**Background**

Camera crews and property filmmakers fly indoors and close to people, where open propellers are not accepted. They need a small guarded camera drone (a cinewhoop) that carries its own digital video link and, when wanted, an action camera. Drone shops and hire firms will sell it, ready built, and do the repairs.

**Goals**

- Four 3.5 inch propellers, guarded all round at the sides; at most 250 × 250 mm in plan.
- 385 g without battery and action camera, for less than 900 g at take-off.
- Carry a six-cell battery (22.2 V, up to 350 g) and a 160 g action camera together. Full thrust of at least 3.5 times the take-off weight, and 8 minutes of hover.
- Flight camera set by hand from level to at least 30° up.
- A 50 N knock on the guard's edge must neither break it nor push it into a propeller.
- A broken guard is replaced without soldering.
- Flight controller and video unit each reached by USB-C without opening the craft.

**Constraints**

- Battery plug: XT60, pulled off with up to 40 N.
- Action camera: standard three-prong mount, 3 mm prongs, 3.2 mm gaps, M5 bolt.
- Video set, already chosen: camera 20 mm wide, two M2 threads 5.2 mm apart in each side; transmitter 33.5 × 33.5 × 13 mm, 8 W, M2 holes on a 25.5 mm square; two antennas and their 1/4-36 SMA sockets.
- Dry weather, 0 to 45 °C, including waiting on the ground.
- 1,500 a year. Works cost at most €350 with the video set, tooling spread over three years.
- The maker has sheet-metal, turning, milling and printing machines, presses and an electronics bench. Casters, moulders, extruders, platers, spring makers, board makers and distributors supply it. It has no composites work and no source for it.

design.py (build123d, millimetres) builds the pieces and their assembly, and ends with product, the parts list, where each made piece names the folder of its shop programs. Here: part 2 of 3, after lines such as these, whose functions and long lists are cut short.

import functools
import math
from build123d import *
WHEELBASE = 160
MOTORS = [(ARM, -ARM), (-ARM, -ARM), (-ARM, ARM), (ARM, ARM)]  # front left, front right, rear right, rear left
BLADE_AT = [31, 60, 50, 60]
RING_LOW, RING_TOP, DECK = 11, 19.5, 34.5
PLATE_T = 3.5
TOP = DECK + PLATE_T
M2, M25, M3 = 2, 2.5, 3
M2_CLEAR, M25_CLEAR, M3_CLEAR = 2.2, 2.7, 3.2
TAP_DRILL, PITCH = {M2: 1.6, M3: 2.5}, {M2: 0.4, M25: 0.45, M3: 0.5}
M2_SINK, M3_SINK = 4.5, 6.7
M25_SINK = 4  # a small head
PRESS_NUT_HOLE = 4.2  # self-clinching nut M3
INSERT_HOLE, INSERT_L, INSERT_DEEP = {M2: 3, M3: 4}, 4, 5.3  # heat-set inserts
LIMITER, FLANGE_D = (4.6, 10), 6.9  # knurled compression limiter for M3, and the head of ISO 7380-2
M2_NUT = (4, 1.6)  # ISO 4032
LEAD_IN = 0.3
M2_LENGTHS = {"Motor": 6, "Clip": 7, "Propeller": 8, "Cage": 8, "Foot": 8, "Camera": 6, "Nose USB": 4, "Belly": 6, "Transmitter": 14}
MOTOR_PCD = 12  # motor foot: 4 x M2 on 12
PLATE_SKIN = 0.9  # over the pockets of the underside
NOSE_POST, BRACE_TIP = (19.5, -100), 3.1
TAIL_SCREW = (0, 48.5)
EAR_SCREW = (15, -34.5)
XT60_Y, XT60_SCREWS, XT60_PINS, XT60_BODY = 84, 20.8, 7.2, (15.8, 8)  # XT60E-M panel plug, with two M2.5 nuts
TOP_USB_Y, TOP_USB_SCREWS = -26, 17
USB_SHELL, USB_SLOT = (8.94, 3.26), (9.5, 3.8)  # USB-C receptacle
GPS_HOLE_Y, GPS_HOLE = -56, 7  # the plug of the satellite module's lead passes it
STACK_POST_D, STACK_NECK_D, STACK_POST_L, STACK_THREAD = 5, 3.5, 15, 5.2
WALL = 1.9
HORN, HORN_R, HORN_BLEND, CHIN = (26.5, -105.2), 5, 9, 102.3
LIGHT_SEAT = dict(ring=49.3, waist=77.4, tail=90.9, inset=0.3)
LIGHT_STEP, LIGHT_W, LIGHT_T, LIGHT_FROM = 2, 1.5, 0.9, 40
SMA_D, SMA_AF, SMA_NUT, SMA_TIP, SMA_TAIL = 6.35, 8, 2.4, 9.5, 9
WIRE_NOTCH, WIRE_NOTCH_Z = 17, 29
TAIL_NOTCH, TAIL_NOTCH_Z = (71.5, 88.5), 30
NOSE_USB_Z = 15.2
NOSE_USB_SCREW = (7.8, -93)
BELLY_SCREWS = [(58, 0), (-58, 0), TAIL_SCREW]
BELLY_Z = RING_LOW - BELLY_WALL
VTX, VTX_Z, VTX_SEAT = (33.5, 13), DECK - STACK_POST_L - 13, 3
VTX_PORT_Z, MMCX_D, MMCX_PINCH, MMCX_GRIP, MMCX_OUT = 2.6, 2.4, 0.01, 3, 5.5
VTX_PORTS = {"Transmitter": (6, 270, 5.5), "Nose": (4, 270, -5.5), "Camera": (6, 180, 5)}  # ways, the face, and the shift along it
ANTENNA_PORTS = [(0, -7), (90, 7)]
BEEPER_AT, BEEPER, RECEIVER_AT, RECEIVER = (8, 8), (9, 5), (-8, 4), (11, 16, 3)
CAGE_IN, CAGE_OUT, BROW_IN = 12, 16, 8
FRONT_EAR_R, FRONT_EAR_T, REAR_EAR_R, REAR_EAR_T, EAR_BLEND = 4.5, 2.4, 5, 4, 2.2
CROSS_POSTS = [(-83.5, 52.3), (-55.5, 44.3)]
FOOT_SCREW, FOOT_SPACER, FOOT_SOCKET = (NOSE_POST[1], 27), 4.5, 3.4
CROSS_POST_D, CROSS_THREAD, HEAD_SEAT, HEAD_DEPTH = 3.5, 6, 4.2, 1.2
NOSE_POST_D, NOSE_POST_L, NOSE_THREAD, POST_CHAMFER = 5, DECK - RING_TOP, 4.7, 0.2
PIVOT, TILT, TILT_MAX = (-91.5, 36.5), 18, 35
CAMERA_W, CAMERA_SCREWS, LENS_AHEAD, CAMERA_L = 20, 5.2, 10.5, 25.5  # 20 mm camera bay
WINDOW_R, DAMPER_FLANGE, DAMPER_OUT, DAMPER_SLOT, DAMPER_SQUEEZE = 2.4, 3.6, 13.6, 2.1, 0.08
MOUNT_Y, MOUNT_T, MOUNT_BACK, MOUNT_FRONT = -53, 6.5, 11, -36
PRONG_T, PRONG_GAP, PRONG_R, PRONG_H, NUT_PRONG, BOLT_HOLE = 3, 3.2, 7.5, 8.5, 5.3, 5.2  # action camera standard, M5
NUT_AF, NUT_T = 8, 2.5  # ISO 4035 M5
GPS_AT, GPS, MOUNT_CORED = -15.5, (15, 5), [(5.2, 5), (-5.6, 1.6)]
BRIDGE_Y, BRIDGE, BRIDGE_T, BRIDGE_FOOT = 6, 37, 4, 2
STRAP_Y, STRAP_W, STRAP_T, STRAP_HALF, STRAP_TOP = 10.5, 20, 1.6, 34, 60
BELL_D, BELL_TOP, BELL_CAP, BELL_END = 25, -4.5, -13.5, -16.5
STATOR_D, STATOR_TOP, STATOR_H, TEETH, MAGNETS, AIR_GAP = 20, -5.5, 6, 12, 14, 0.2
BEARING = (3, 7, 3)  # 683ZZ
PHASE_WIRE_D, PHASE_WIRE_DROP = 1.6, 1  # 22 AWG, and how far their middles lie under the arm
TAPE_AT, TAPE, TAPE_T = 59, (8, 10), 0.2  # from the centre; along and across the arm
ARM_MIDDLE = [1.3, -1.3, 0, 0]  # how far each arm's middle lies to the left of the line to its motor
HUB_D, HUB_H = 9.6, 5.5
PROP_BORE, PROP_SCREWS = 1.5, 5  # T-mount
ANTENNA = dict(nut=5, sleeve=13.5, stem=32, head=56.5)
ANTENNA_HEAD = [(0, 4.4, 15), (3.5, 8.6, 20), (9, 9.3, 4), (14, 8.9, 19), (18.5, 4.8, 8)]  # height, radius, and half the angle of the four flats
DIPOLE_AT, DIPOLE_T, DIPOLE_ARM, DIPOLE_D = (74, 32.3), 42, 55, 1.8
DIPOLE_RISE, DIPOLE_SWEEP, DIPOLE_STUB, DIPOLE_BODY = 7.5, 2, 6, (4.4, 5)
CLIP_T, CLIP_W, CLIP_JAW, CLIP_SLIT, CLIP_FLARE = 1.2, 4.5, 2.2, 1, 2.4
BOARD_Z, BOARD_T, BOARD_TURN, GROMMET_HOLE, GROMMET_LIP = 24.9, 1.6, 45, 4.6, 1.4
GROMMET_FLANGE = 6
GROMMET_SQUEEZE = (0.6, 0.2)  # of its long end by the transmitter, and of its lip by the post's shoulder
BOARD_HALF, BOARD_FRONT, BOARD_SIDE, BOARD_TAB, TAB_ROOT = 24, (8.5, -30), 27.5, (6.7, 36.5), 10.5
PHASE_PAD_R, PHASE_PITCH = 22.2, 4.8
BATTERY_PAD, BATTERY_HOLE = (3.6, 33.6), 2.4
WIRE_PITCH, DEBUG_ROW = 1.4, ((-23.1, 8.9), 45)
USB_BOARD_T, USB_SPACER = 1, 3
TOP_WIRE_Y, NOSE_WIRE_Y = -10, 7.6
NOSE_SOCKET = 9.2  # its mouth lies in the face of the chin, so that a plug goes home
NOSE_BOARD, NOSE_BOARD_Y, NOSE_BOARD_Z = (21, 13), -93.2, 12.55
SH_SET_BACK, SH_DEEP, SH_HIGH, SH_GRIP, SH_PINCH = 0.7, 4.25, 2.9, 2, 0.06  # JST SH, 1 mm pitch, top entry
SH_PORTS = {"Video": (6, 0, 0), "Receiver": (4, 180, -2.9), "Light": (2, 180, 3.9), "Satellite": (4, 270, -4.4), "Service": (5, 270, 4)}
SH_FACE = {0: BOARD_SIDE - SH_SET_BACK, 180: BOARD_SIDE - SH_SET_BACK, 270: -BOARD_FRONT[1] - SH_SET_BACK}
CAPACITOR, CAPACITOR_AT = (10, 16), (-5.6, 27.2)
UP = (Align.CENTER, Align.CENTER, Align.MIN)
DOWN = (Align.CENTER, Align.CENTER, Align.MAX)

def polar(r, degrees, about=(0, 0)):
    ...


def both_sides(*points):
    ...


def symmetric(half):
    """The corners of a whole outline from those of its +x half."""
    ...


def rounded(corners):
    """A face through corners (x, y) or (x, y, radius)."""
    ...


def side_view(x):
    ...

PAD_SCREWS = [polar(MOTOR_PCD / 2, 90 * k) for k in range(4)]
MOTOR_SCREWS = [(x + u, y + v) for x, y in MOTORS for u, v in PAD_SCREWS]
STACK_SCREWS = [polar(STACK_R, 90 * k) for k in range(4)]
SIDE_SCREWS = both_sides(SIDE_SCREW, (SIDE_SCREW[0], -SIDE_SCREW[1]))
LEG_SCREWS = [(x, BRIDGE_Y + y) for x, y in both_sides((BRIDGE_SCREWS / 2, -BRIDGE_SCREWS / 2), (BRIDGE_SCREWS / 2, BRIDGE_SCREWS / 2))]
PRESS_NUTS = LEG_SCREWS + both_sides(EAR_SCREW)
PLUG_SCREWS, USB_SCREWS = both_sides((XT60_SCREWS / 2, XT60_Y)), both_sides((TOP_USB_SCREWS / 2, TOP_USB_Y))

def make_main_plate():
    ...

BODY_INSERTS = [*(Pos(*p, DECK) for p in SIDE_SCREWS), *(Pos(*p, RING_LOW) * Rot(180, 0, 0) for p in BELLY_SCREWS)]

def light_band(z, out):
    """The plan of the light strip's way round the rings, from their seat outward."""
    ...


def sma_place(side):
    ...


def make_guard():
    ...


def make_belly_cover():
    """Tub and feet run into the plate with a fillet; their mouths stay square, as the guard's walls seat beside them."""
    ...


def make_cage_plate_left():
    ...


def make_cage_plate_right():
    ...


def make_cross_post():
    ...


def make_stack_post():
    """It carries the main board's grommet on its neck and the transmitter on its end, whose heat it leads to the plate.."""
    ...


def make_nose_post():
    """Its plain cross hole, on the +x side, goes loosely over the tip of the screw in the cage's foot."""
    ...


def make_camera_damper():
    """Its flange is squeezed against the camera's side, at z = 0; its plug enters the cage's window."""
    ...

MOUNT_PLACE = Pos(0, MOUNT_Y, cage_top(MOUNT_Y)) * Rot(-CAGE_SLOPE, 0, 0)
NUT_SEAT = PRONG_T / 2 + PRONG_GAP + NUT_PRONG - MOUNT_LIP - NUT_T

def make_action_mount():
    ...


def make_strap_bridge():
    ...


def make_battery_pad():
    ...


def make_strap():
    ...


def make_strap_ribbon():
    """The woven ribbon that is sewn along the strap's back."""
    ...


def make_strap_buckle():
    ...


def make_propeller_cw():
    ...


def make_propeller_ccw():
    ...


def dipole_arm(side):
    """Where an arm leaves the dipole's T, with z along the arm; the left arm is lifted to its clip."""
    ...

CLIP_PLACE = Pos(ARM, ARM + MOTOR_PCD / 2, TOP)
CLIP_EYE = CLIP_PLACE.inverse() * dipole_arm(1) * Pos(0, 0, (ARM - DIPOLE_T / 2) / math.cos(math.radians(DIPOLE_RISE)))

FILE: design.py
def make_dipole_clip():
    """The arm snaps up into its eye through a flared slit."""
    _, y, z = CLIP_EYE.position
    r, throat = DIPOLE_D / 2 + CLIP_JAW, DIPOLE_D / 2 + 0.6
    with BuildPart() as clip:
        extrude(rounded(symmetric([(6.5, -3, 1.5), (3.6, 5.5, 3), (CLIP_W / 2 - 0.2, y - 2)])), CLIP_T)
        extrude(Plane.YZ * rounded([(y - r, z - r + 0.5, 0.5), (y + r, z - r + 0.5, 0.5), (y + r, z + r, 2.4), (y - r, z + r, 1.2)]), CLIP_W / 2, both=True)
        Hole(M2_CLEAR / 2)
        with Locations(CLIP_EYE):
            Hole(DIPOLE_D / 2)
        slit = [(0, CLIP_SLIT / 2), (throat, CLIP_SLIT / 2), (r + 0.5, CLIP_FLARE / 2)]
        extrude(CLIP_EYE * rounded(slit + [(down, -half) for down, half in reversed(slit)]), CLIP_W, both=True, mode=Mode.SUBTRACT)
    return clip.part


# ---------------------------------------------------------------- boards

def on_board(x, y):
    """A point of the craft's plan in the frame of the main board, whose sides face the motors."""
    return polar(y, 90 - BOARD_TURN, polar(x, -BOARD_TURN))


BOARD_CORNER = BOARD_HALF * math.sqrt(2)
BOARD_OUTLINE = [on_board(*p) for p in symmetric([BOARD_FRONT, (TAB_ROOT, TAB_ROOT - BOARD_CORNER), (BOARD_SIDE, BOARD_SIDE - BOARD_CORNER), (BOARD_SIDE, BOARD_CORNER - BOARD_SIDE),
                                                  (TAB_ROOT, BOARD_CORNER - TAB_ROOT), BOARD_TAB])]
BOARD_HOLES = [on_board(*p) for p in STACK_SCREWS]
TOP_BOARD_OUTLINE = symmetric([(6, -12), (6, -5), (10.8, -2.2), (10.8, 3.2)])
NOSE_BOARD_OUTLINE = symmetric([(NOSE_BOARD[0] / 2, -NOSE_BOARD[1] / 2), (NOSE_BOARD[0] / 2, NOSE_BOARD[1] / 2 + 3)])
TOP_BOARD_HOLES = both_sides((TOP_USB_SCREWS / 2, 0))
NOSE_BOARD_HOLES = both_sides((NOSE_USB_SCREW[0], NOSE_USB_SCREW[1] - NOSE_BOARD_Y))


def toward_motor(k, along, across=0):
    """A point in plan, so far from the centre toward motor k and so far to the left of that line."""
    angle = math.degrees(math.atan2(MOTORS[k][1], MOTORS[k][0]))
    return polar(across, angle + 90, polar(along, angle))


def wire_row(middle, angle):
    """The four holes of a row that a lead is soldered into."""
    return [polar((k - 1.5) * WIRE_PITCH, angle, middle) for k in range(4)]


def bare_board(outline, thickness, holes, d):
    with BuildPart() as board:
        extrude(rounded(outline), thickness)
        with Locations(*holes):
            Hole(d / 2)
    return board.part


def make_main_board():
    with BuildPart() as board:
        add(bare_board(BOARD_OUTLINE, BOARD_T, BOARD_HOLES, GROMMET_HOLE))
        with Locations(*[on_board(*p) for p in both_sides(BATTERY_PAD)]):
            Hole(BATTERY_HOLE / 2)
    return board.part


def make_top_usb_board():
    return bare_board(TOP_BOARD_OUTLINE, USB_BOARD_T, TOP_BOARD_HOLES, M2_CLEAR)


def make_nose_usb_board():
    return bare_board(NOSE_BOARD_OUTLINE, USB_BOARD_T, NOSE_BOARD_HOLES, M2_CLEAR)


# ---------------------------------------------------------------- bought parts

def turned(profile):
    """A solid of revolution about z through points (r, z)."""
    with BuildPart() as part:
        revolve(Plane.XZ * rounded(profile), Axis.Z)
    return part.part


def hexagon(af, z0, z1):
    with BuildPart() as nut:
        with BuildSketch(Plane.XY.offset(z0)):
            RegularPolygon(af / 2, 6, major_radius=False)
        extrude(amount=z1 - z0)
        add(turned([(0, z0), (af / 2, z0), (af * 0.6, z0 + 0.45), (af * 0.6, z1 - 0.45), (af / 2, z1), (0, z1)]), mode=Mode.INTERSECT)
    return nut.part


def screw(d, length, head, socket, depth):
    """A screw with its head's profile (r, z) and a hexagon socket; the shank points to -z."""
    top = max(p[1] for p in head)
    with BuildPart() as part:
        add(turned([(0, -length), (0.4 * d, -length), (d / 2, 0.1 * d - length), *head, (0, top)]))
        with BuildSketch(Plane.XY.offset(top)):
            RegularPolygon(socket / 2, 6, major_radius=False)
        extrude(amount=-depth, mode=Mode.SUBTRACT)
    return part.part


def button_screw(d, length):
    across, high, socket = {M2: (3.6, 1.2, 1.3), M3: (5.7, 1.65, 2)}[d]
    return screw(d, length, [(d / 2, 0), (across / 2, 0), (across / 2 - 0.15, 0.7 * high, 0.8 * high), (0.42 * d, high)], socket, 0.65 * high)


def make_nose_screw():
    """ISO 7380-2: its flange seats on the compression limiter and holds the belly cover."""
    return screw(M3, 14, [(M3 / 2, 0), (FLANGE_D / 2, 0), (FLANGE_D / 2, 0.7), (2.6, 0.7), (2.4, 1.4, 1), (1.3, 1.65)], 2, 1.1)


def m2_screw(name):
    return button_screw(M2, M2_LENGTHS[name])


def sunk_screw(d, length):
    across, socket = {M2: (M2_SINK - 0.02, 1.3), M25: (M25_SINK - 0.02, 1.5), M3: (M3_SINK - 0.02, 2)}[d]
    return screw(d, length, [(d / 2, (d - across) / 2), (across / 2, 0)], socket, 0.4 * d)


def ring(inside, outside, z0, z1):
    return turned([(inside / 2, z0), (outside / 2, z0), (outside / 2, z1), (inside / 2, z1)])


def make_press_nut():
    return turned([(M3 / 2, -0.9), (PRESS_NUT_HOLE / 2, -0.9), (PRESS_NUT_HOLE / 2, 0), (3.15, 0), (3.15, 1.5), (M3 / 2, 1.5)])


def hex_nut(d, af, high, collar=0):
    """The collar holds the nylon ring of a lock nut."""
    with BuildPart() as nut:
        add(hexagon(af, 0, high))
        if collar:
            add(turned([(0, high), (0.475 * af, high), (0.4 * af, high + collar), (0, high + collar)]))
        Hole(d / 2)
    return nut.part


FOOT_T, TUBE_D = 3, 8.6
BEARINGS_Z = (-2.6, BELL_CAP + BEARING[2] + 0.2)


def make_motor_base():
    with BuildPart() as base:
        with BuildSketch():
            Circle(5.4)
            for angle in (0, 90):
                SlotCenterToCenter(MOTOR_PCD, 4.4, rotation=angle)
        extrude(amount=-FOOT_T)
        Cylinder(TUBE_D / 2, -BELL_CAP - 0.2, align=DOWN)
        Hole(BEARING[1] / 2 - 0.6)
        Hole(BEARING[1] / 2, BEARING[2] - BEARINGS_Z[0])
        with Locations((0, 0, BELL_CAP + 0.2)):
            Hole(BEARING[1] / 2, BEARING[2])
        with Locations(*PAD_SCREWS):
            Hole(M2 / 2, FOOT_T)
    return base.part


def make_motor_stator():
    with BuildPart() as stator:
        with BuildSketch(Plane.XY.offset(STATOR_TOP)):
            Circle(STATOR_D / 2)
            Circle(STATOR_D / 2 - 0.8, mode=Mode.SUBTRACT)
            with PolarLocations(STATOR_D / 2, TEETH, 180 / TEETH):
                Rectangle(3, 1.2, mode=Mode.SUBTRACT)
            with PolarLocations(7.4, TEETH):
                Rectangle(4.4, 1.3)
            Circle(5.5)
            Circle(TUBE_D / 2, mode=Mode.SUBTRACT)
        extrude(amount=-STATOR_H)
    return stator.part


def make_motor_winding():
    with BuildPart() as coil:
        with BuildSketch(side_view(5.9)):
            with Locations((0, STATOR_TOP - STATOR_H / 2)):
                RectangleRounded(2.9, STATOR_H + 3, 1.3)
                Rectangle(1.3, STATOR_H, mode=Mode.SUBTRACT)
        extrude(amount=3)
    with BuildPart() as winding:
        with PolarLocations(0, TEETH):
            add(coil.part)
        add(ring(10.4, 12.4, STATOR_TOP, STATOR_TOP + 0.8))
    return winding.part


def make_motor_bearing():
    bore, outside, wide = BEARING
    return turned([(bore / 2, 0), (2, 0), (2, -0.2), (3, -0.2), (3, 0), (outside / 2, 0), (outside / 2, -wide), (3, -wide), (3, 0.2 - wide), (2, 0.2 - wide), (2, -wide), (bore / 2, -wide)])


MAGNET_BACK = BELL_D / 2 - 0.9
PROP_HOLES = [polar(PROP_SCREWS / 2, a) for a in (45, 225)]


def make_motor_bell():
    with BuildPart() as bell:
        add(turned([(MAGNET_BACK, BELL_TOP), (BELL_D / 2, BELL_TOP), (BELL_D / 2, BELL_END + 1.2, 0.8), (HUB_D / 2, BELL_END + 0.4), (HUB_D / 2, BELL_END), (PROP_BORE / 2, BELL_END),
                    (PROP_BORE / 2, BELL_CAP), (HUB_D / 2, BELL_CAP), (HUB_D / 2 + 1, BELL_CAP - 1), (MAGNET_BACK, BELL_CAP - 0.3)]))
        with BuildSketch(Plane.XY.offset(BELL_END)):  # cooling windows
            with PolarLocations(0, 6):
                add(rounded([(5.8, -1.8, 0.8), (10.6, -4.6, 0.8), (10.6, 4.6, 0.8), (5.8, 1.8, 0.8)]))
        extrude(amount=BELL_CAP - BELL_END, mode=Mode.SUBTRACT)
        with Locations(*[(*p, BELL_END) for p in PROP_HOLES]):
            Hole(M2 / 2, BELL_CAP - BELL_END)
    return bell.part


def make_motor_magnets():
    with BuildPart() as magnets:
        add(ring(STATOR_D + 2 * AIR_GAP, 2 * MAGNET_BACK, STATOR_TOP - STATOR_H - 0.5, BELL_TOP - 0.2))
        with BuildSketch(Plane.XY.offset(BELL_TOP)):
            with PolarLocations(MAGNET_BACK - 1, MAGNETS):
                Rectangle(2.4, 1)
        extrude(amount=-STATOR_H - 1, mode=Mode.SUBTRACT)
    return magnets.part


def make_motor_shaft():
    """With the retaining screw and washer on its upper end. Its collar leads the propeller's thrust into the lower bearing's inner ring.."""
    tip, seat, collar, r = BELL_END - HUB_H + 0.8, BEARINGS_Z[0], BEARINGS_Z[1] - BEARING[2], BEARING[0] / 2
    return turned([(0, tip), (PROP_BORE / 2 - 0.2, tip), (PROP_BORE / 2, tip + 0.2), (PROP_BORE / 2, BELL_CAP), (2, BELL_CAP), (2, collar), (r, collar),
                   (r, seat), (2, seat), (2, seat + 0.6), (1.7, seat + 0.6), (1.7, seat + 1.8), (0, seat + 1.8)])


def make_wire_tape():
    """It sticks to the rims of an arm's underside and holds the three motor wires up, off the bell.."""
    length, width = TAPE
    bundle, under = 1.5 * PHASE_WIRE_D + 0.1, -PHASE_WIRE_DROP - PHASE_WIRE_D / 2
    sticky = [(bundle, under), (bundle + 0.5, 0), (width / 2, 0)]
    cloth = [(width / 2, -TAPE_T), (bundle + 0.5 + TAPE_T, -TAPE_T), (bundle + TAPE_T, under - TAPE_T)]
    with BuildPart() as tape:
        extrude(Plane.YZ * rounded(symmetric(sticky + cloth)), length / 2, both=True)
    return tape.part


LENS_RISE = CAMERA_SCREWS / 2
CAMERA_THREAD, HOOD = 3, 0.5


def lens_plane(ahead):
    return Plane((0, -ahead, LENS_RISE), x_dir=(1, 0, 0), z_dir=(0, -1, 0))


def make_camera():
    """Drawn level, about its pivot."""
    back, r = CAMERA_L - LENS_AHEAD, CAMERA_W / 2 - 0.3
    with BuildPart() as scallops:  # the hood is cut back at the sides, and leaves a petal above and below
        corners = [(-LENS_AHEAD - 1, -7), (0.6 - LENS_AHEAD, -4.6), (0.6 - LENS_AHEAD, 4.6), (-LENS_AHEAD - 1, 7)]
        extrude(Plane.YZ * rounded([(y, LENS_RISE + z) for y, z in corners]), CAMERA_W, both=True)
        add(lens_plane(0) * ring(15.6, 2 * CAMERA_W, 0, CAMERA_L), mode=Mode.INTERSECT)
    with BuildPart() as camera:
        with BuildSketch(lens_plane(3)):
            RectangleRounded(CAMERA_W, CAMERA_W, 4.5)
        extrude(amount=-back - 3)
        chamfer(camera.edges().group_by(Axis.Y)[-1], 2.2)
        add(lens_plane(0) * turned([(0, 3), (r - 0.3, 3), (r - 0.3, 3.4), (r, 3.4), (r, LENS_AHEAD + HOOD, 0.6), (r - 1.1, LENS_AHEAD + HOOD), (r - 1.6, LENS_AHEAD - 1),
                                    (7.6, LENS_AHEAD - 1), (7.4, LENS_AHEAD), (6.4, LENS_AHEAD), (6, LENS_AHEAD - 1.6), (0, LENS_AHEAD - 1.6)]))
        add(scallops.part, mode=Mode.SUBTRACT)
        for x in (CAMERA_W / 2, -CAMERA_W / 2):
            with Locations(side_view(x)):
                with Locations((0, 0), (0, CAMERA_SCREWS)):
                    Hole(M2 / 2, CAMERA_THREAD)
    return camera.part


def make_camera_lens():
    with BuildPart() as lens:
        add(lens_plane(LENS_AHEAD - 1.6) * turned([(0, 0), (5.8, 0), (5.8, 0.3), (2.8, 1.3, 12), (0, 1.3)]))
    return lens.part


def vtx_port(face, shift):
    """The mouth of a socket in a side of the transmitter, with x outward."""
    return Rot(0, 0, face) * Pos(VTX[0] / 2, shift, VTX_PORT_Z)


def make_video_transmitter():
    """Its fins face the belly's slots, and its sockets lie below the guard's rim, where a finger reaches them."""
    side, high = VTX
    with BuildPart() as vtx:
        with BuildSketch():
            RectangleRounded(side, side, 3)
        extrude(amount=high)
        with BuildSketch():
            with GridLocations(2.6, 0, 7, 1):
                Rectangle(1.3, side - 8)
        extrude(amount=VTX_SEAT, mode=Mode.SUBTRACT)
        with Locations(*[Pos(*p) * Rot(180, 0, 0) for p in BOARD_HOLES]):
            CounterBoreHole(M2_CLEAR / 2, HEAD_SEAT / 2, VTX_SEAT)
        add([vtx_port(*port) * Pos(0, 0, SH_HIGH / 2) * lead_plug(ways, SH_PINCH) for ways, *port in VTX_PORTS.values()], mode=Mode.SUBTRACT)
        with Locations(*[vtx_port(*port) * Rot(0, 90, 0) for port in ANTENNA_PORTS]):
            Hole((MMCX_D - MMCX_PINCH) / 2, MMCX_GRIP)
    return vtx.part


def make_coax_plug():
    """MMCX, drawn along z from its socket's mouth."""
    r = MMCX_D / 2
    return turned([(0, -MMCX_GRIP), (r - LEAD_IN, -MMCX_GRIP), (r, LEAD_IN - MMCX_GRIP), (r, 0), (1.8, 0), (1.8, 2.5), (1, 2.5), (1, MMCX_OUT), (0, MMCX_OUT)])


def block(x, y, z, r=0.5):
    with BuildPart() as part:
        with BuildSketch():
            RectangleRounded(x, y, r)
        extrude(amount=z)
    return part.part


XT60_FLANGE, XT60_DEEP, XT60_PIN_END = 4, 12.5, -13.4


def make_xt60_housing():
    """Drawn from the face that bears on the plate."""
    w, h = XT60_BODY
    with BuildPart() as plug:
        with BuildSketch(Plane.XY.offset(PLATE_T - 0.4)):
            add(rounded([(-w / 2, -1.7, 1), (2.3 - w / 2, -h / 2, 1), (w / 2, -h / 2, 0.8), (w / 2, h / 2, 0.8), (2.3 - w / 2, h / 2, 1), (-w / 2, 1.7, 1)]))
        extrude(amount=-XT60_DEEP)
        chamfer(plug.edges().group_by(Axis.Z)[0], 0.6)
        with BuildSketch():
            SlotCenterToCenter(XT60_SCREWS, 5.6)
        extrude(amount=-XT60_FLANGE)
        with BuildSketch(Plane.XY.offset(PLATE_T)):
            add(rounded([(-7.2, -1.4), (-5.2, -3.3), (7.2, -3.3), (7.2, 3.3), (-5.2, 3.3), (-7.2, 1.4)]))
        extrude(amount=-8, mode=Mode.SUBTRACT)
        with GridLocations(XT60_PINS, 0, 2, 1):
            add(make_xt60_pin(), mode=Mode.SUBTRACT)
        with GridLocations(XT60_SCREWS, 0, 2, 1):
            Hole(M25 / 2, XT60_FLANGE)
    return plug.part


def make_xt60_pin():
    top, end = PLATE_T - 1.2, XT60_PIN_END
    with BuildPart() as pin:
        add(turned([(0, end), (1.75, end), (1.75, -8), (2.2, -8), (2.2, -6), (1.75, -6), (1.75, top, 0.6), (0.7, top), (0.7, top - 4), (0, top - 4)]))
        with BuildSketch(Plane.XY.offset(top)):  # slits that make it springy
            for angle in (45, -45):
                Rectangle(5, 0.4, rotation=angle)
        extrude(amount=-5, mode=Mode.SUBTRACT)
    return pin.part


def usb_socket(length):
    """A USB-C receptacle along z, its mouth up."""
    with BuildPart() as socket:
        with BuildSketch():
            SlotOverall(*USB_SHELL)
        extrude(amount=length)
        with BuildSketch(Plane.XY.offset(length)):
            SlotOverall(8.34, 2.56)
            Rectangle(6.7, 0.7, mode=Mode.SUBTRACT)
        extrude(amount=-min(6.2, length - 0.8), mode=Mode.SUBTRACT)
    return socket.part


def lead_socket(ways):
    """A JST SH socket, its mouth at x = 0."""
    with BuildPart() as socket:
        Box(SH_DEEP, ways + 2, SH_HIGH, align=(Align.MAX, Align.CENTER, Align.MAX))
        add(lead_plug(ways, SH_PINCH), mode=Mode.SUBTRACT)
    return socket.part


def lead_plug(ways, less=0):
    """Its ribs key it in the socket, which pinches them."""
    with BuildPart() as plug:
        with BuildSketch(side_view(0)):
            with Locations((0, -SH_HIGH / 2)):
                Rectangle(ways + 0.4, 1.9)
            with Locations((0, 0.6 - SH_HIGH / 2)):
                Rectangle(ways + 1.2 - less, 0.7)
        extrude(amount=-3)
        with Locations((0, 0, -SH_HIGH / 2)):
            Box(SH_GRIP, ways + 2, SH_HIGH - 0.4, align=(Align.MIN, Align.CENTER, Align.CENTER))
    return plug.part


def grommet(bore, hole, flange, wall, under, over):
    """Drawn from the underside of the wall that it sits in."""
    return turned([(bore / 2, -under), (flange / 2, -under), (flange / 2, 0), (hole / 2, 0), (hole / 2, wall), (flange / 2, wall), (flange / 2, wall + over), (bore / 2, wall + over)])


def make_grommet():
    """Drawn at its free length: squeezed on the post's neck, it holds the board and its inertial sensor without play."""
    under, over = GROMMET_SQUEEZE
    return grommet(STACK_NECK_D, GROMMET_HOLE, GROMMET_FLANGE, BOARD_T, BOARD_Z - VTX_Z - VTX[1] + under, GROMMET_LIP + over)


def make_lead_grommet():
    return grommet(GPS_HOLE - 1.8, GPS_HOLE, GPS_HOLE + 1.6, PLATE_T, 1, 1)


def make_capacitor():
    """Stands on the underside of the board's rear tab."""
    d, length = CAPACITOR
    return turned([(0, 0), (d / 2, 0, 0.5), (d / 2, -1.6), (d / 2 - 0.4, -2.2), (d / 2, -2.8), (d / 2, -length, 0.6), (0, -length)])


def make_sma_socket():
    """Drawn from the outer face of its seat."""
    with BuildPart() as socket:
        add(turned([(0, -SMA_TAIL), (1.3, -SMA_TAIL), (1.3, -6), (2.4, -6), (2.4, -WALL - 1), (SMA_D / 2, -WALL - 1), (SMA_D / 2, SMA_TIP), (2.3, SMA_TIP), (2.3, SMA_TIP - 2), (0, SMA_TIP - 2)]))
        add(hexagon(SMA_AF, -WALL - 2, -WALL))
    return socket.part


def make_sma_nut():
    """With its toothed lock washer."""
    with BuildPart() as nut:
        add(hexagon(SMA_AF, 0.6, SMA_NUT))
        Cylinder(5, 0.6, align=UP)
        Hole(SMA_D / 2)
    return nut.part


def make_antenna_plug():
    start, end = ANTENNA["nut"], ANTENNA["sleeve"]
    with BuildPart() as plug:
        add(hexagon(SMA_AF, start + 2, end))
        add(ring(SMA_D, SMA_AF - 0.4, start, start + 2))
        with Locations((0, 0, start)):
            Hole(SMA_D / 2, SMA_TIP - start)
    return plug.part


def make_antenna():
    sleeve, stem, head = (ANTENNA[k] for k in ("sleeve", "stem", "head"))
    with BuildPart() as antenna:
        for height, r, flat in ANTENNA_HEAD:
            with BuildSketch(Plane.XY.offset(head + height)):
                with BuildLine():
                    for k in range(0, 360, 90):
                        ThreePointArc(polar(r, k + flat - 45), polar(r, k), polar(r, k + 45 - flat))
                        Line(polar(r, k + 45 - flat), polar(r, k + 45 + flat))
                make_face()
        loft(ruled=True)
        height, r, _ = ANTENNA_HEAD[-2]
        mouth = Wire.make_polygon([(r + 0.6 - 0.3 * up, y, head + height + up) for y, up in ((-3.4, 0.4), (0, -4.2), (3.4, 0.4), (0, 7))])
        with PolarLocations(0, 4, 45):  # a dimple in each flat of the shoulder
            add(Solid.make_loft([mouth, Vertex(r - 2.4, 0, head + height)], ruled=True), mode=Mode.SUBTRACT)
        add(turned([(0, sleeve), (3.4, sleeve), (3.3, sleeve + 9), (2.6, sleeve + 11), (2.6, stem), (1.7, stem), (1.7, head - 2), (2.4, head), (0, head)]))
    return antenna.part


def make_dipole():
    """Drawn in its place on the craft, where the plate squeezes its body into the notch of the tail."""
    r = DIPOLE_D / 2
    arm = turned([(0, -1), (r, -1), (r, DIPOLE_ARM - 12), (1.7, DIPOLE_ARM - 11.4), (1.7, DIPOLE_ARM, 1.5), (0, DIPOLE_ARM)])
    with BuildPart() as dipole:
        with BuildSketch(Plane.YZ):
            with Locations((DIPOLE_AT[0], (DECK + TAIL_NOTCH_Z) / 2)):
                RectangleRounded(*DIPOLE_BODY, 1.4)
        extrude(amount=DIPOLE_T / 2, both=True)
        with Locations(Pos(0, *DIPOLE_AT) * Rot(90, 0, 0)):
            Cylinder(1.5, DIPOLE_STUB, align=UP)
        with Locations(dipole_arm(1), dipole_arm(-1)):
            add(arm)
    return dipole.part


def make_light_strip():
    with BuildPart() as strip:
        extrude(light_band(RING_LOW + LIGHT_STEP - LIGHT_W, LIGHT_T), LIGHT_W)
    return strip.part


if __name__ == "__main__":
    flip = Rot(180, 0, 0)
    stators = [Pos(x, y, DECK) for x, y in MOTORS]
    rotors = [place * Rot(0, 0, angle) for place, angle in zip(stators, BLADE_AT)]
    hubs = [place * Pos(0, 0, BELL_END - HUB_H / 2) for place in rotors]
    camera = Pos(0, *PIVOT) * Rot(-TILT, 0, 0)
    dampers = [Pos(side * CAMERA_W / 2, *PIVOT) * Rot(-TILT_MAX / 2, 0, 0) * Plane((0, 0, 0), x_dir=(0, side, 0), z_dir=(side, 0, 0)).location for side in (1, -1)]
    outward = {side: Rot(0, 90 * side, 0) for side in (1, -1)}
    bridge, strap, xt60 = Pos(0, BRIDGE_Y, TOP), Pos(0, STRAP_Y, TOP), Pos(0, XT60_Y, DECK)
    top_board = Pos(0, TOP_USB_Y, DECK - USB_SPACER - USB_BOARD_T)
    sockets = [sma_place(1), sma_place(-1)]
    vtx = Pos(0, 0, VTX_Z) * Rot(0, 0, BOARD_TURN)
    ports = {name: Rot(0, 0, turn) * Pos(SH_FACE[turn], shift, BOARD_Z - SH_DEEP) * Rot(0, 90, 0) for name, (_, turn, shift) in SH_PORTS.items()}
    ports |= {name: vtx * vtx_port(face, shift) * Pos(0, 0, SH_HIGH / 2) for name, (_, face, shift) in VTX_PORTS.items()}
    coax_ports = [vtx * vtx_port(*port) * Rot(0, 90, 0) for port in ANTENNA_PORTS]
    tapes = [Pos(*toward_motor(k, TAPE_AT, ARM_MIDDLE[k]), DECK) * Rot(0, 0, math.degrees(math.atan2(y, x))) for k, (x, y) in enumerate(MOTORS)]
    pocket_floor = TOP - PLATE_SKIN

    def copies(shape, places):
        return [(p if isinstance(p, Location) else Pos(*p)) * shape for p in places]

    def at_height(points, z, turn=Location()):
        return [Pos(*p, z) * turn for p in points]

    motor_screws = [Pos(*p, TOP + CLIP_T * (math.dist(p, tuple(CLIP_PLACE.position)[:2]) < 1)) for p in MOTOR_SCREWS]
    short_screws = [p for p in motor_screws if p.position.Z == TOP]

    assembly = Compound(children=[
        make_guard(),  # Guard-1
        make_belly_cover(),  # Belly cover-1
        Pos(0, 0, TOP) * make_main_plate(),  # Main plate-1
        make_cage_plate_left(),  # Cage plate left-1
        make_cage_plate_right(),  # Cage plate right-1
        *copies(make_cross_post(), [Pos(-CAGE_IN, *p) * outward[1] for p in CROSS_POSTS]),  # Cross post
        *copies(make_nose_post(), [Pos(x, y, RING_TOP) * Rot(0, 0, 180 * (x > 0)) for x, y in both_sides(NOSE_POST)]),  # Nose post
        *copies(make_stack_post(), at_height(STACK_SCREWS, DECK - STACK_POST_L)),  # Stack post
        *copies(make_camera_damper(), dampers),  # Camera damper
        MOUNT_PLACE * make_action_mount(),  # Action mount-1
        bridge * make_strap_bridge(),  # Strap bridge-1
        bridge * Pos(0, 0, BRIDGE_T) * make_battery_pad(),  # Battery pad-1
        CLIP_PLACE * make_dipole_clip(),  # Dipole clip-1
        *copies(make_propeller_cw(), hubs[0::2]),  # Propeller CW
        *copies(make_propeller_ccw(), hubs[1::2]),  # Propeller CCW
        Pos(0, 0, BOARD_Z) * Rot(0, 0, BOARD_TURN) * make_main_board(),  # Main board-1
        top_board * make_top_usb_board(),  # Top USB board-1
        Pos(0, NOSE_BOARD_Y, NOSE_BOARD_Z) * make_nose_usb_board(),  # Nose USB board-1
        *copies(make_motor_base(), stators),  # Motor base
        *copies(make_motor_stator(), stators),  # Motor stator
        *copies(make_motor_winding(), stators),  # Motor winding
        *copies(make_motor_bearing(), [p * Pos(0, 0, z) for p in stators for z in BEARINGS_Z]),  # Motor bearing
        *copies(make_motor_bell(), rotors),  # Motor bell
        *copies(make_motor_magnets(), rotors),  # Motor magnets
        *copies(make_motor_shaft(), rotors),  # Motor shaft
        *copies(make_wire_tape(), tapes),  # Wire tape
        camera * make_camera(),  # Camera-1
        camera * make_camera_lens(),  # Camera lens-1
        vtx * make_video_transmitter(),  # Video transmitter-1
        MOUNT_PLACE * Pos(0, GPS_AT, -MOUNT_T) * block(GPS[0], GPS[0], GPS[1]),  # Satellite module-1
        Pos(*RECEIVER_AT, pocket_floor) * flip * block(*RECEIVER),  # Receiver-1
        Pos(*BEEPER_AT, pocket_floor - BEEPER[1]) * turned([(1, 0), (BEEPER[0] / 2, 0), (BEEPER[0] / 2, BEEPER[1]), (0, BEEPER[1]), (0, 1), (1, 1)]),  # Beeper-1
        xt60 * make_xt60_housing(),  # XT60 housing-1
        *copies(make_xt60_pin(), [xt60 * Pos(side * XT60_PINS / 2, 0) for side in (1, -1)]),  # XT60 pin
        Pos(*CAPACITOR_AT, BOARD_Z) * make_capacitor(),  # Capacitor-1

        top_board * Pos(0, 0, USB_BOARD_T) * usb_socket(USB_SPACER + PLATE_T),  # Top USB socket-1
        Pos(0, NOSE_SOCKET - CHIN, NOSE_USB_Z - 0.02) * Rot(90, 0, 0) * usb_socket(NOSE_SOCKET),  # Nose USB socket-1
        ports["Video"] * lead_socket(6),  # Video socket-1
        ports["Video"] * lead_plug(6),  # Video plug-1
        ports["Receiver"] * lead_socket(4),  # Receiver socket-1
        ports["Receiver"] * lead_plug(4),  # Receiver plug-1
        ports["Light"] * lead_socket(2),  # Light socket-1
        ports["Light"] * lead_plug(2),  # Light plug-1
        ports["Satellite"] * lead_socket(4),  # Satellite socket-1
        ports["Satellite"] * lead_plug(4),  # Satellite plug-1
        ports["Service"] * lead_socket(5),  # Service socket-1
        ports["Service"] * lead_plug(5),  # Service plug-1
        ports["Transmitter"] * lead_plug(6),  # Transmitter plug-1
        ports["Nose"] * lead_plug(4),  # Nose plug-1
        ports["Camera"] * lead_plug(6),  # Camera plug-1
        *copies(make_coax_plug(), coax_ports),  # Coax plug
        *copies(make_sma_socket(), sockets),  # SMA socket
        *copies(make_sma_nut(), sockets),  # SMA nut
        *copies(make_antenna_plug(), sockets),  # Antenna plug
        *copies(make_antenna(), sockets),  # Antenna
        make_dipole(),  # Dipole-1
        make_light_strip(),  # Light strip-1
        strap * make_strap(),  # Strap-1
        strap * make_strap_ribbon(),  # Strap ribbon-1
        strap * make_strap_buckle(),  # Strap buckle-1
        *copies(make_grommet(), at_height(STACK_SCREWS, BOARD_Z)),  # Grommet
        Pos(0, GPS_HOLE_Y, DECK) * make_lead_grommet(),  # Lead grommet-1
        *copies(ring(M2_CLEAR, 4, 0, USB_SPACER), [top_board * Pos(*p, USB_BOARD_T) for p in TOP_BOARD_HOLES]),  # USB spacer
        *copies(ring(M2_CLEAR, FOOT_SPACER, 0, NOSE_POST[0] - NOSE_POST_D / 2 - CAGE_OUT), [Pos(side * CAGE_OUT, *FOOT_SCREW) * outward[side] for side in (1, -1)]),  # Foot spacer
        *copies(make_press_nut(), at_height(PRESS_NUTS, DECK, flip)),  # Press nut
        *copies(ring(M3_CLEAR, LIMITER[0], -LIMITER[1], 0), at_height(both_sides(NOSE_POST), RING_TOP)),  # Limiter
        Pos(*TAIL_SCREW, DECK) * ring(M3, INSERT_HOLE[M3], -INSERT_L, 0),  # Tail insert-1
        *copies(ring(M2, INSERT_HOLE[M2], -INSERT_L, 0), BODY_INSERTS),  # Body insert
        *copies(ring(M2, INSERT_HOLE[M2], -3, 0), at_height(both_sides(NOSE_USB_SCREW), NOSE_BOARD_Z + USB_BOARD_T, flip)),  # Nose insert
        MOUNT_PLACE * Pos(NUT_SEAT, 0, PRONG_H) * side_view(0).location * hex_nut(5, NUT_AF, NUT_T),  # Mount nut-1
        *copies(hex_nut(M2, *M2_NUT, 0.6), [top_board * Pos(*p) * flip for p in TOP_BOARD_HOLES]),  # Lock nut
        *copies(m2_screw("Motor"), short_screws),  # Motor screw
        CLIP_PLACE * Pos(0, 0, CLIP_T) * m2_screw("Clip"),  # Clip screw-1
        *copies(m2_screw("Propeller"), [hub * Pos(*p, -HUB_H / 2) * flip for hub in hubs for p in PROP_HOLES]),  # Propeller screw
        *copies(m2_screw("Cage"), [Pos(side * (CAGE_OUT - HEAD_DEPTH), *p) * outward[side] for side in (1, -1) for p in CROSS_POSTS]),  # Cage screw
        *copies(m2_screw("Foot"), [Pos(side * CAGE_IN, *FOOT_SCREW) * outward[-side] for side in (1, -1)]),  # Foot screw
        *copies(m2_screw("Camera"), [camera * Pos(side * DAMPER_OUT, 0, z) * outward[side] for side in (1, -1) for z in (0, CAMERA_SCREWS)]),  # Camera screw
        *copies(sunk_screw(M2, 8), at_height(STACK_SCREWS, TOP)),  # Board screw
        *copies(sunk_screw(M2, 10), at_height(USB_SCREWS, TOP)),  # Top USB screw
        *copies(sunk_screw(M2, 8), at_height(SIDE_SCREWS, TOP)),  # Side screw
        *copies(m2_screw("Transmitter"), at_height(STACK_SCREWS, VTX_Z + VTX_SEAT, flip)),  # Transmitter screw
        *copies(button_screw(M3, 8), at_height(LEG_SCREWS, TOP + BRIDGE_FOOT)),  # Bridge screw
        *copies(make_nose_screw(), at_height(both_sides(NOSE_POST), BELLY_Z, flip)),  # Nose screw
        *copies(sunk_screw(M2, 10), at_height(both_sides(NOSE_POST), TOP + FRONT_EAR_T)),  # Front ear screw
        *copies(sunk_screw(M3, 10), at_height(both_sides(EAR_SCREW), TOP + REAR_EAR_T)),  # Rear ear screw
        *copies(sunk_screw(M25, 7), at_height(PLUG_SCREWS, TOP)),  # Plug screw
        Pos(*TAIL_SCREW, TOP) * sunk_screw(M3, 8),  # Tail screw-1
        *copies(m2_screw("Belly"), at_height(BELLY_SCREWS, BELLY_Z, flip)),  # Belly screw
        *copies(m2_screw("Nose USB"), at_height(both_sides(NOSE_USB_SCREW), NOSE_BOARD_Z, flip)),  # Nose USB screw
    ])

    BLUE, ANODISED, BLACK = "#35c4f2 plastic", "#45b4e6 anodised", "#1c1c1e plastic"

    def made(folder, material, finish, **more):
        return {"folder": folder, "material": material, "finish": finish, **more}

    def bought(name, material, finish, grams, **more):
        return {"bought": name, "material": material, "finish": finish, "grams": grams, **more}

    def thread(d, start, end, male=False, pitch=None):
        return {"male": male, "d": d, "pitch": pitch or PITCH[d], "from": list(start), "to": list(end)}

    def m2_button(length):
        return bought(f"button head socket screw M2x{length} with nylon locking patch", "stainless steel 304", "stainless steel", round(0.08 + 0.02 * length, 2),
                      threads=[thread(M2, (0, 0, 0), (0, 0, -length), True)])

    def sma_thread(z0, z1, male=False):
        return [thread(SMA_D, (0, 0, z0), (0, 0, z1), male, 0.706)]

    def numbered(name, count, first=1):
        return [f"{name}-{k}" for k in range(first, first + count)]

    def put(names, way=None, travel=None, **more):
        return {"put": [names] if isinstance(names, str) else names, **({"from": list(way), "travel": travel} if way else {}), **more}

    def way_of(place, local=(0, 0, 1)):
        return list((place * Pos(*local)).position - place.position)

    MOTOR = "brushless outrunner motor 2006 1960 KV 6S, 17 A peak"
    CAMERA = "digital FPV camera, 20 mm, with coaxial lead"
    XT60 = "XT60E-M panel plug 60 A"
    PROPELLER = "T-mount propeller 90 mm, pitch 70, four blades, {}"
    ANTENNA_NAME = "5.8 GHz circular antenna with SMA plug"
    STRAP = "hook-and-loop battery strap 20 x 250 with buckle"
    pieces = {
        "Guard": made("guard", "PC", BLUE),
        "Belly cover": made("belly_cover", "PC", BLUE),
        "Main plate": made("main_plate", "aluminium 7075-T6", "#232325 anodised"),
        "Cage plate left": made("cage_plate_left", "aluminium 6061-T6", ANODISED),
        "Cage plate right": made("cage_plate_right", "aluminium 6061-T6", ANODISED),
        "Cross post": made("cross_post", "aluminium 7075-T6", "#3a3a42 anodised"),
        "Nose post": made("nose_post", "aluminium 7075-T6", "#3a3a42 anodised"),
        "Stack post": made("stack_post", "aluminium 7075-T6", "#3a3a42 anodised"),
        "Camera damper": made("camera_damper", "rubber EPDM", "black rubber"),
        "Action mount": made("action_mount", "TPU", "#2b2829 plastic"),
        "Strap bridge": made("strap_bridge", "aluminium 6061-T6", ANODISED),
        "Battery pad": made("battery_pad", "rubber EPDM", "black rubber"),
        "Dipole clip": made("dipole_clip", "TPU", BLACK),
        "Main board": made("main_board", "FR4", "#15181a plastic"),
        "Top USB board": made("top_usb_board", "FR4", "#15181a plastic"),
        "Nose USB board": made("nose_usb_board", "FR4", "#15181a plastic"),
        "Propeller CW": bought(PROPELLER.format("clockwise"), "PC", "#a4a6aa plastic", 2.6),
        "Propeller CCW": bought(PROPELLER.format("anticlockwise"), "PC", "#a4a6aa plastic", 2.6),
        "Motor base": bought(MOTOR, "aluminium 7075-T6", "#1d1e22 paint", 2, threads=[thread(M2, (*p, 0), (*p, -FOOT_T)) for p in PAD_SCREWS]),
        "Motor stator": bought(MOTOR, "electrical steel M270-35A", "#4f7d48 paint", 5.2),
        "Motor winding": bought(MOTOR, "copper", "copper", 4),
        "Motor bearing": bought(MOTOR, "bearing steel 100Cr6", "steel", 0.45),
        "Motor bell": bought(MOTOR, "aluminium 7075-T6", "#1d1e22 paint", 5, threads=[thread(M2, (*p, BELL_END), (*p, BELL_CAP)) for p in PROP_HOLES]),
        "Motor magnets": bought(MOTOR, "steel", "nickel", 3.6),
        "Motor shaft": bought(MOTOR, "stainless steel 420", "steel", 0.8),
        "Wire tape": bought("self-adhesive acetate cloth tape, 8 wide", "fabric", BLACK, 0.03),
        "Camera": bought(CAMERA, "aluminium 6061-T6", "#2a2a32 paint", 15,
                         threads=[thread(M2, (s * CAMERA_W / 2, 0, z), (s * (CAMERA_W / 2 - CAMERA_THREAD), 0, z)) for s in (1, -1) for z in (0, CAMERA_SCREWS)]),
        "Camera lens": bought(CAMERA, "glass", "#3b3f40 plastic", 1),
        "Video transmitter": bought("digital video transmitter 7.4 to 26.4 V 8 W in a finned shell", "aluminium 6061-T6", "#4a4c52 paint", 17),
        "Satellite module": bought("GNSS module with patch antenna 15 x 15, 5 V 0.2 W", "ceramic", "#c9b79a plastic", 2.7),
        "Receiver": bought("868/915 MHz radio receiver 5 V 0.5 W in shrink sleeve", "FR4", BLACK, 1),
        "Beeper": bought("beeper 5 V 0.15 W", "ABS", BLACK, 0.7),
        # The threads of the plug's flange are two moulded-in brass nuts
        "XT60 housing": bought(XT60, "PA6", BLACK, 2, threads=[thread(M25, (s * XT60_SCREWS / 2, 0, 0), (s * XT60_SCREWS / 2, 0, -XT60_FLANGE)) for s in (1, -1)]),
        "XT60 pin": bought(XT60, "brass C360", "gold", 1.1),
        "Capacitor": bought("low-ESR electrolytic capacitor 330 uF 50 V", "aluminium", "#20242c plastic", 2.2),
        "Top USB socket": bought("USB-C receptacle, upright", "stainless steel 304", "stainless steel", 0.8),
        "Nose USB socket": bought("USB-C receptacle, right-angle", "stainless steel 304", "stainless steel", 0.8),
        **{f"{name} {part}": bought(f"JST SH {part}, {ways} ways, 1 A", "PA6", "#ece6d6 plastic", 0.1) for name, (ways, *_) in SH_PORTS.items() for part in ("socket", "plug")},
        **{f"{name} plug": bought(f"JST SH plug, {VTX_PORTS[name][0]} ways, 1 A", "PA6", "#ece6d6 plastic", 0.1) for name in ("Transmitter", "Nose")},
        "Camera plug": bought("micro-coaxial plug, as fitted to the camera's lead", "PA6", BLACK, 0.1),
        "Coax plug": bought("MMCX plug, as fitted to the SMA socket's lead", "brass C360", "gold", 0.3),
        "SMA socket": bought("SMA bulkhead socket with coaxial lead", "brass C360", "gold", 3, threads=sma_thread(0, SMA_TIP, True)),
        "SMA nut": bought("SMA nut 1/4-36 with toothed lock washer", "brass C360", "gold", 0.6, threads=sma_thread(0, SMA_NUT)),
        "Antenna plug": bought(ANTENNA_NAME, "brass C360", "#d9cba0 paint", 2.6, threads=sma_thread(ANTENNA["nut"], SMA_TIP)),
        "Antenna": bought(ANTENNA_NAME, "ABS", BLACK, 5),
        "Dipole": bought("868/915 MHz T dipole antenna with coaxial lead", "TPE", BLACK, 2.5),
        "Light strip": bought("COB LED strip 1.5 mm, 5 V 2 W, self-adhesive", "silicone", "#d8f0a0 plastic", 2),
        "Strap": bought(STRAP, "fabric", "#1b1a22 plastic", 4.5),
        "Strap ribbon": bought(STRAP, "fabric", "#c4c3c6 plastic", 0.4),
        "Strap buckle": bought(STRAP, "stainless steel 304", "chrome", 1.3),
        "Grommet": bought("flight controller grommet 3.5 x 4.6, 9.2 long, 45 Shore A", "silicone", "#2b6fd0 plastic", 0.1),
        "Lead grommet": bought("slit rubber grommet for a 7 mm hole", "rubber EPDM", "black rubber", 0.15),
        "USB spacer": bought("nylon spacer 2.2 x 4 x 3", "PA6", BLACK, 0.03),
        "Foot spacer": bought("nylon washer 2.2 x 4.5 x 1", "PA6", BLACK, 0.02),
        "Press nut": {"bought": "CLINCH M3"},  # the hardened kind, for sheet of up to 90 HRB
        "Limiter": bought("knurled compression limiter for M3, 3.2 x 4.6 x 10", "brass C360", "brass", 0.7),
        "Tail insert": {"bought": "INSERT M3x4"},
        "Body insert": {"bought": "INSERT M2x4"},
        "Nose insert": {"bought": "INSERT M2x3"},
        "Mount nut": {"bought": "ISO4035 M5", "finish": "stainless steel"},
        "Lock nut": {"bought": "ISO10511 M2"},
        **{name + " screw": m2_button(length) for name, length in M2_LENGTHS.items()},
        "Nose screw": bought("flanged button head socket screw ISO 7380-2 M3x14 with nylon locking patch", "stainless steel 304", "stainless steel", 1, threads=[thread(M3, (0, 0, 0), (0, 0, -14), True)]),
        "Plug screw": bought("small-head countersunk socket screw M2.5x7 with nylon locking patch", "stainless steel 304", "stainless steel", 0.3, threads=[thread(M25, (0, 0, -0.8), (0, 0, -7), True)]),
        # The standard screws are bought with a nylon locking patch too, as liquid thread lock cracks polycarbonate
        "Board screw": {"bought": "ISO10642 M2x8", "finish": "blackened steel"},
        "Top USB screw": {"bought": "ISO10642 M2x10", "finish": "blackened steel"},
        "Side screw": {"bought": "ISO10642 M2x8", "finish": "blackened steel"},
        "Bridge screw": {"bought": "ISO7380 M3x8", "finish": "stainless steel"},
        "Front ear screw": {"bought": "ISO10642 M2x10", "finish": "blackened steel"},
        "Rear ear screw": {"bought": "ISO10642 M3x10", "finish": "stainless steel"},
        "Tail screw": {"bought": "ISO10642 M3x8", "finish": "stainless steel"},
    }

    ROTORS = ["front left rotor", "front right rotor", "rear right rotor", "rear left rotor"]
    propellers = ["Propeller CW-1", "Propeller CCW-1", "Propeller CW-2", "Propeller CCW-2"]
    bodies = {"frame": ["Guard-1"], "camera": ["Camera-1", "Camera lens-1", *numbered("Camera screw", 4)]}
    for k, name in enumerate(ROTORS):
        bodies[name] = [f"Motor bell-{k + 1}", f"Motor magnets-{k + 1}", f"Motor shaft-{k + 1}", propellers[k], *numbered("Propeller screw", 2, 2 * k + 1)]

    joins = [
        *([nut, "Main plate-1", "press"] for nut in numbered("Press nut", 6)),
        # The knurled inserts and limiters are pressed in hot, and are drawn at the size of their holes
        *([insert, "Guard-1", "press"] for insert in ("Tail insert-1", *numbered("Body insert", 7), *numbered("Nose insert", 2), *numbered("Limiter", 2))),
        *([held, "Action mount-1", "press"] for held in ("Mount nut-1", *numbered("Cross post", 2))), ["Satellite module-1", "Action mount-1", "snap"],
        # Pad, strip and tape are self-adhesive, receiver and beeper sit on foam tape
        ["Battery pad-1", "Strap bridge-1", "glue"], ["Light strip-1", "Guard-1", "glue"], ["Receiver-1", "Main plate-1", "glue"], ["Beeper-1", "Main plate-1", "glue"],
        *([tape, "Main plate-1", "glue"] for tape in numbered("Wire tape", 4)),
        ["Strap-1", "Strap bridge-1", "tie"],  # it is looped under the bridge, through its buckle and back onto its own hooks
        ["Capacitor-1", "Main board-1", "solder"],  # its foot is also bedded in silicone
        ["Top USB socket-1", "Top USB board-1", "solder"], ["Nose USB socket-1", "Nose USB board-1", "solder"],
        *([f"{name} socket-1", "Main board-1", "solder"] for name in SH_PORTS),
        # The plugs' friction locks let go to a pull
        *([f"{name} plug-1", f"{name} socket-1", "press"] for name in SH_PORTS),
        *([plug, "Video transmitter-1", "press"] for plug in (*(f"{name} plug-1" for name in VTX_PORTS), *numbered("Coax plug", 2))),
    ]

    above, below, left, right, forward, back = (0, 0, 1), (0, 0, -1), (1, 0, 0), (-1, 0, 0), (0, -1, 0), (0, 1, 0)
    slope_up = way_of(MOUNT_PLACE)

    def headings(start, points, end):
        """The way that a cable runs at each point: it leaves along start and arrives along end, and a level run stays level."""
        legs = [(Vector(b) - Vector(a)).normalized() for a, b in zip(points, points[1:])]
        between = [u + v if (u.Z == 0) == (v.Z == 0) else v if u.Z else u for u, v in zip(legs, legs[1:])]
        return [Vector(way).normalized() for way in (start, *between, end)]

    def lead(d, colour, start, points, end, first="frame"):
        through = zip(points, headings(start, points, end))
        return {"d": d, "finish": f"{colour} rubber", "through": [["frame" if k else first, list(p), list(way)] for k, (p, way) in enumerate(through)]}

    def cores(colours, across, start, points, end):
        """Wires of 28 AWG that run side by side; across is the way from wire to wire, at the start and at the end."""
        first, last = map(Vector, across)
        twist = [first + (last - first) * k / (len(points) - 1) for k in range(len(points))]
        steps = [way.cross(side).cross(way).normalized() * 0.9 for way, side in zip(headings(start, points, end), twist)]
        return [lead(0.8, colour, start, [Vector(p) + step * (k - (len(colours) - 1) / 2) for p, step in zip(points, steps)], end) for k, colour in enumerate(colours)]

    def phase_wire(k, n):
        """It is taped under the arm, and runs low through the duct's notch, clear of the tips of the bridge screws."""
        d, taped, high, low = PHASE_WIRE_D, ARM_MIDDLE[k] + n * PHASE_WIRE_D, DECK - PHASE_WIRE_DROP, WIRE_NOTCH_Z + 1
        way = [(WHEELBASE / 2 - 8, n * d, DECK - 3.35), (TAPE_AT + TAPE[0] / 2, taped, high), (49, taped, high), (38, n * 3, low),
               (PHASE_PAD_R + 5.6, n * PHASE_PITCH, low), (PHASE_PAD_R, n * PHASE_PITCH, board_top)]
        return lead(d, "black", (*toward_motor(k, -1), 0), [(*toward_motor(k, along, across), z) for along, across, z in way], (*toward_motor(k, -0.4), -1))

    def battery_lead(side, colour):
        """It passes under the dipole and lies in the open notch of the tail, so that it lifts out with the plate."""
        d = 3.5
        way = [(XT60_PINS / 2, XT60_Y - d / 2, 23.2), (1.9, 72, 27.5), (2.6, 63, 31), (5, 55.5, 32.5), (6.1, TAIL_SCREW[1], 32.6), (5.2, 41, 31.3), (*BATTERY_PAD, board_top)]
        return lead(d, colour, (-0.1 * side, -1, 0.3), [(side * x, y, z) for x, y, z in way], (-0.3 * side, -1, -1.1))

    def antenna_lead(side, port):
        socket, curl = sma_place(side), [(37, 2.6, 20.6), (32.4, 8.6, 16), (25.4, 13.4, 11.9)]
        points = [(socket * Pos(0, 0, -SMA_TAIL)).position, *((side * x, y, z) for x, y, z in curl), (port * Pos(0, 0, MMCX_OUT)).position]
        return lead(1.1, "black", way_of(socket, below), points, way_of(port, below))

    def plug_end(name, shift=0):
        """Where the wires enter a plug."""
        return (ports[name] * Pos(SH_GRIP, shift, -SH_HIGH / 2)).position

    def into(name):
        return way_of(ports[name], (-1, 0, 0))

    def round_the_board(side, start, end):
        """From a pocket of the plate, past the board's corner and up into a plug."""
        loop = [polar(3.1, angle, (abs(end.X) + 3.1, end.Z)) for angle in (0, -45, -90, -135)]
        return [start, (side * 20, end.Y + 3.6, 33.2), (side * 26, end.Y + 1.2, 30.6), *((side * x, end.Y, z) for x, z in ((29, 26), *loop)), end]

    PAIR, UART, USB = ["red", "black"], ["red", "black", "white", "yellow"], ["red", "white", "green", "black"]
    board_top = BOARD_Z + BOARD_T
    # No lead goes to the belly cover.
    ways = {
        "video unit": [plug_end("Video", -1), (25, -2.8, 14.2), (23, -9.6, 10.9), plug_end("Transmitter")],
        "beeper": round_the_board(1, (BEEPER_AT[0] + BEEPER[0] / 2, BEEPER_AT[1], DECK), plug_end("Video", 2)),
        "receiver": round_the_board(-1, (RECEIVER_AT[0] - RECEIVER[0] / 2, 8, DECK + 0.6), plug_end("Receiver")),
        "light strip": [(-LIGHT_SEAT["waist"], 0, RING_LOW + 1.2), (-72, -1, 12.3), (-58, -5.6, 13.2), (-44, -5, 13.2), (-30.5, -3.9, 13.2), plug_end("Light")],
        "dipole": [(0, DIPOLE_AT[0] - DIPOLE_STUB, DIPOLE_AT[1]), (-0.4, 60, 33.9), (-4.15, TAIL_SCREW[1], 33.9), (-4, 38, 33.9), (-7, 23, 33.9),
                   (RECEIVER_AT[0], RECEIVER_AT[1] + RECEIVER[1] / 2, DECK + 0.6)],
        "camera": [(camera * Pos(0, CAMERA_L - LENS_AHEAD, -2)).position, (0, -69, 29), (0, -59, 22.5), (-1, -48, 16.4), (-5.4, -37, 13.3), (-12.4, -26, 10.2), plug_end("Camera")],
        "satellite module": [(MOUNT_PLACE * Pos(0, GPS_AT + 4.6, -MOUNT_T - 0.4)).position, (0, GPS_HOLE_Y - 2.8, TOP + 3), (0, GPS_HOLE_Y, TOP), (0, GPS_HOLE_Y + 0.5, DECK - 1.5),
                             (-0.4, -49, 26.5), (-3, -38, 19), (-4.4, -31.4, 15.6), plug_end("Satellite")],
        "top port": [(0, TOP_USB_Y + TOP_WIRE_Y, DECK - USB_SPACER - USB_BOARD_T), (2.3, -35.6, 23), (3.5, -34.6, 18), (3.5, -31, 15.4), plug_end("Service", -0.5)],
        "nose port": [(0, NOSE_BOARD_Y + NOSE_WIRE_Y, NOSE_BOARD_Z + USB_BOARD_T), (0, -82.4, 16.6), (0, -78, 16.6), (0, -63, 12.4), (0.6, -50, 12.4), (5, -37, 12.4), (11.6, -25, 9.9),
                      plug_end("Nose")],
    }

    # Rails: the 6S battery gives 22.2 V (25.2 V full; 10 A in hover, 24 A lasting, 68 A for a second or two) through the XT60 plug, two 14 AWG leads
    #   and three shunts to the twelve half bridges. Two 60 V converters on the main board make 12 V 1.5 A (gate drivers, and through a fuse the
    #   video unit, 0.7 A) and 5 V 1.2 A (light strip, beeper). The 5 V rail and the top USB port each feed, through a diode of its own, 4.5 V 0.45 A
    #   (receiver, satellite module, and the 3.3 V 0.3 A of processors and sensors): the port reaches neither the battery's rail nor the lights.
    # Protection: the pack is the pilot's and, as on such craft, has no main fuse. A suppressor diode clamps its spikes at 45 V, under the ratings of
    #   capacitors, converters and bridges; the converters limit their own current, and the processor reads current and voltage, limits the
    #   throttle and sounds the beeper before the cells run flat. A TVS array behind each USB socket takes static discharges off its data lines.
    # Motors: each has three half bridges of 60 V and 4 milliohms, a gate driver and a processor that reads its back-EMF and its own temperature, and
    #   three 22 AWG wires under its arm. There are no brakes or encoders. The radio's arming switch and its failsafe stop the drives; pulling the
    #   XT60 cuts all power.
    # Cooling: there is no fan. The ducts draw air in at the belly's slots, past video unit and board, and out at the wire notches. On the ground the
    #   video unit sends at low power until the craft is armed, and the four stack posts lead its heat into the main plate.
    # Sensors: the inertial sensor and the log memory (SPI), the barometer (I2C) and the current and voltage sense are on the main board. Satellite
    #   module, receiver and video unit each have a UART and a lead of four wires. Light strip and beeper each have a low-side switch and a pair of
    #   wires; the beeper's go into the last two ways of the video plug. The leads of camera, nose port, SMA sockets and main board plug into the
    #   video unit. The dipole's lead comes plugged into the receiver under its sleeve
    cables = [
        battery_lead(1, "red"), battery_lead(-1, "black"),
        *(phase_wire(k, n) for k in range(4) for n in (-1, 0, 1)),
        *cores(UART, (back, way_of(ports["Transmitter"], forward)), below, ways["video unit"], into("Transmitter")),
        *cores(PAIR, (back, back), left, ways["beeper"], above),
        *cores(UART, (forward, forward), right, ways["receiver"], above),
        *cores(PAIR, (forward, forward), left, ways["light strip"], above),
        antenna_lead(1, coax_ports[0]), antenna_lead(-1, coax_ports[1]),
        lead(1.1, "black", forward, ways["dipole"], forward),
        lead(1.6, "black", way_of(camera, back), ways["camera"], into("Camera"), "camera"),
        *cores(UART, (left, left), way_of(MOUNT_PLACE, (0, 1, -0.4)), ways["satellite module"], above),
        *cores(USB, (left, left), below, ways["top port"], above),
        *cores(USB, (left, way_of(ports["Nose"], back)), (0, 0.2, 1), ways["nose port"], into("Nose")),
    ]

    motor_steps = [put([f"Motor {part}-{k}" for part in ("base", "stator", "winding", "bell", "magnets", "shaft")] + numbered("Motor bearing", 2, 2 * k - 1), below, 30) for k in range(1, 5)]

    def cage_side(name, k, out, inward):
        return {"group": f"{name} side", "steps": [put(f"Cage plate {name}-1"), put(f"Foot screw-{k}", inward, 12), put(f"Foot spacer-{k}", out, 8)]}

    def plug_in(name):
        return put(f"{name} plug-1", way_of(ports[name], (1, 0, 0)), 5)

    # All the electronics go onto the main plate on the bench. As the controller goes on, the motor wires are put through its holes and soldered from
    # its open underside, and its battery leads are soldered into the plug's cups
    order = [
        put("Guard-1"),
        put(["Tail insert-1", *numbered("Body insert", 4), *numbered("Limiter", 2)], above, 14),
        put(numbered("Body insert", 3, 5) + numbered("Nose insert", 2), below, 10),
        *(step for k, place in enumerate(sockets, 1) for step in (
            put(f"SMA socket-{k}", path=[way_of(place, (0, 0, -13)), [0, 0, -30]]), put(f"SMA nut-{k}", way_of(place), 15))),
        {"group": "nose port", "steps": [put("Nose USB board-1"), put("Nose USB socket-1", above, 10)]},
        put("@nose port", path=[[0, 2.6, 0], [0, 0, -12]]),
        put(numbered("Nose USB screw", 2), below, 12),
        put("Light strip-1", below, 6),
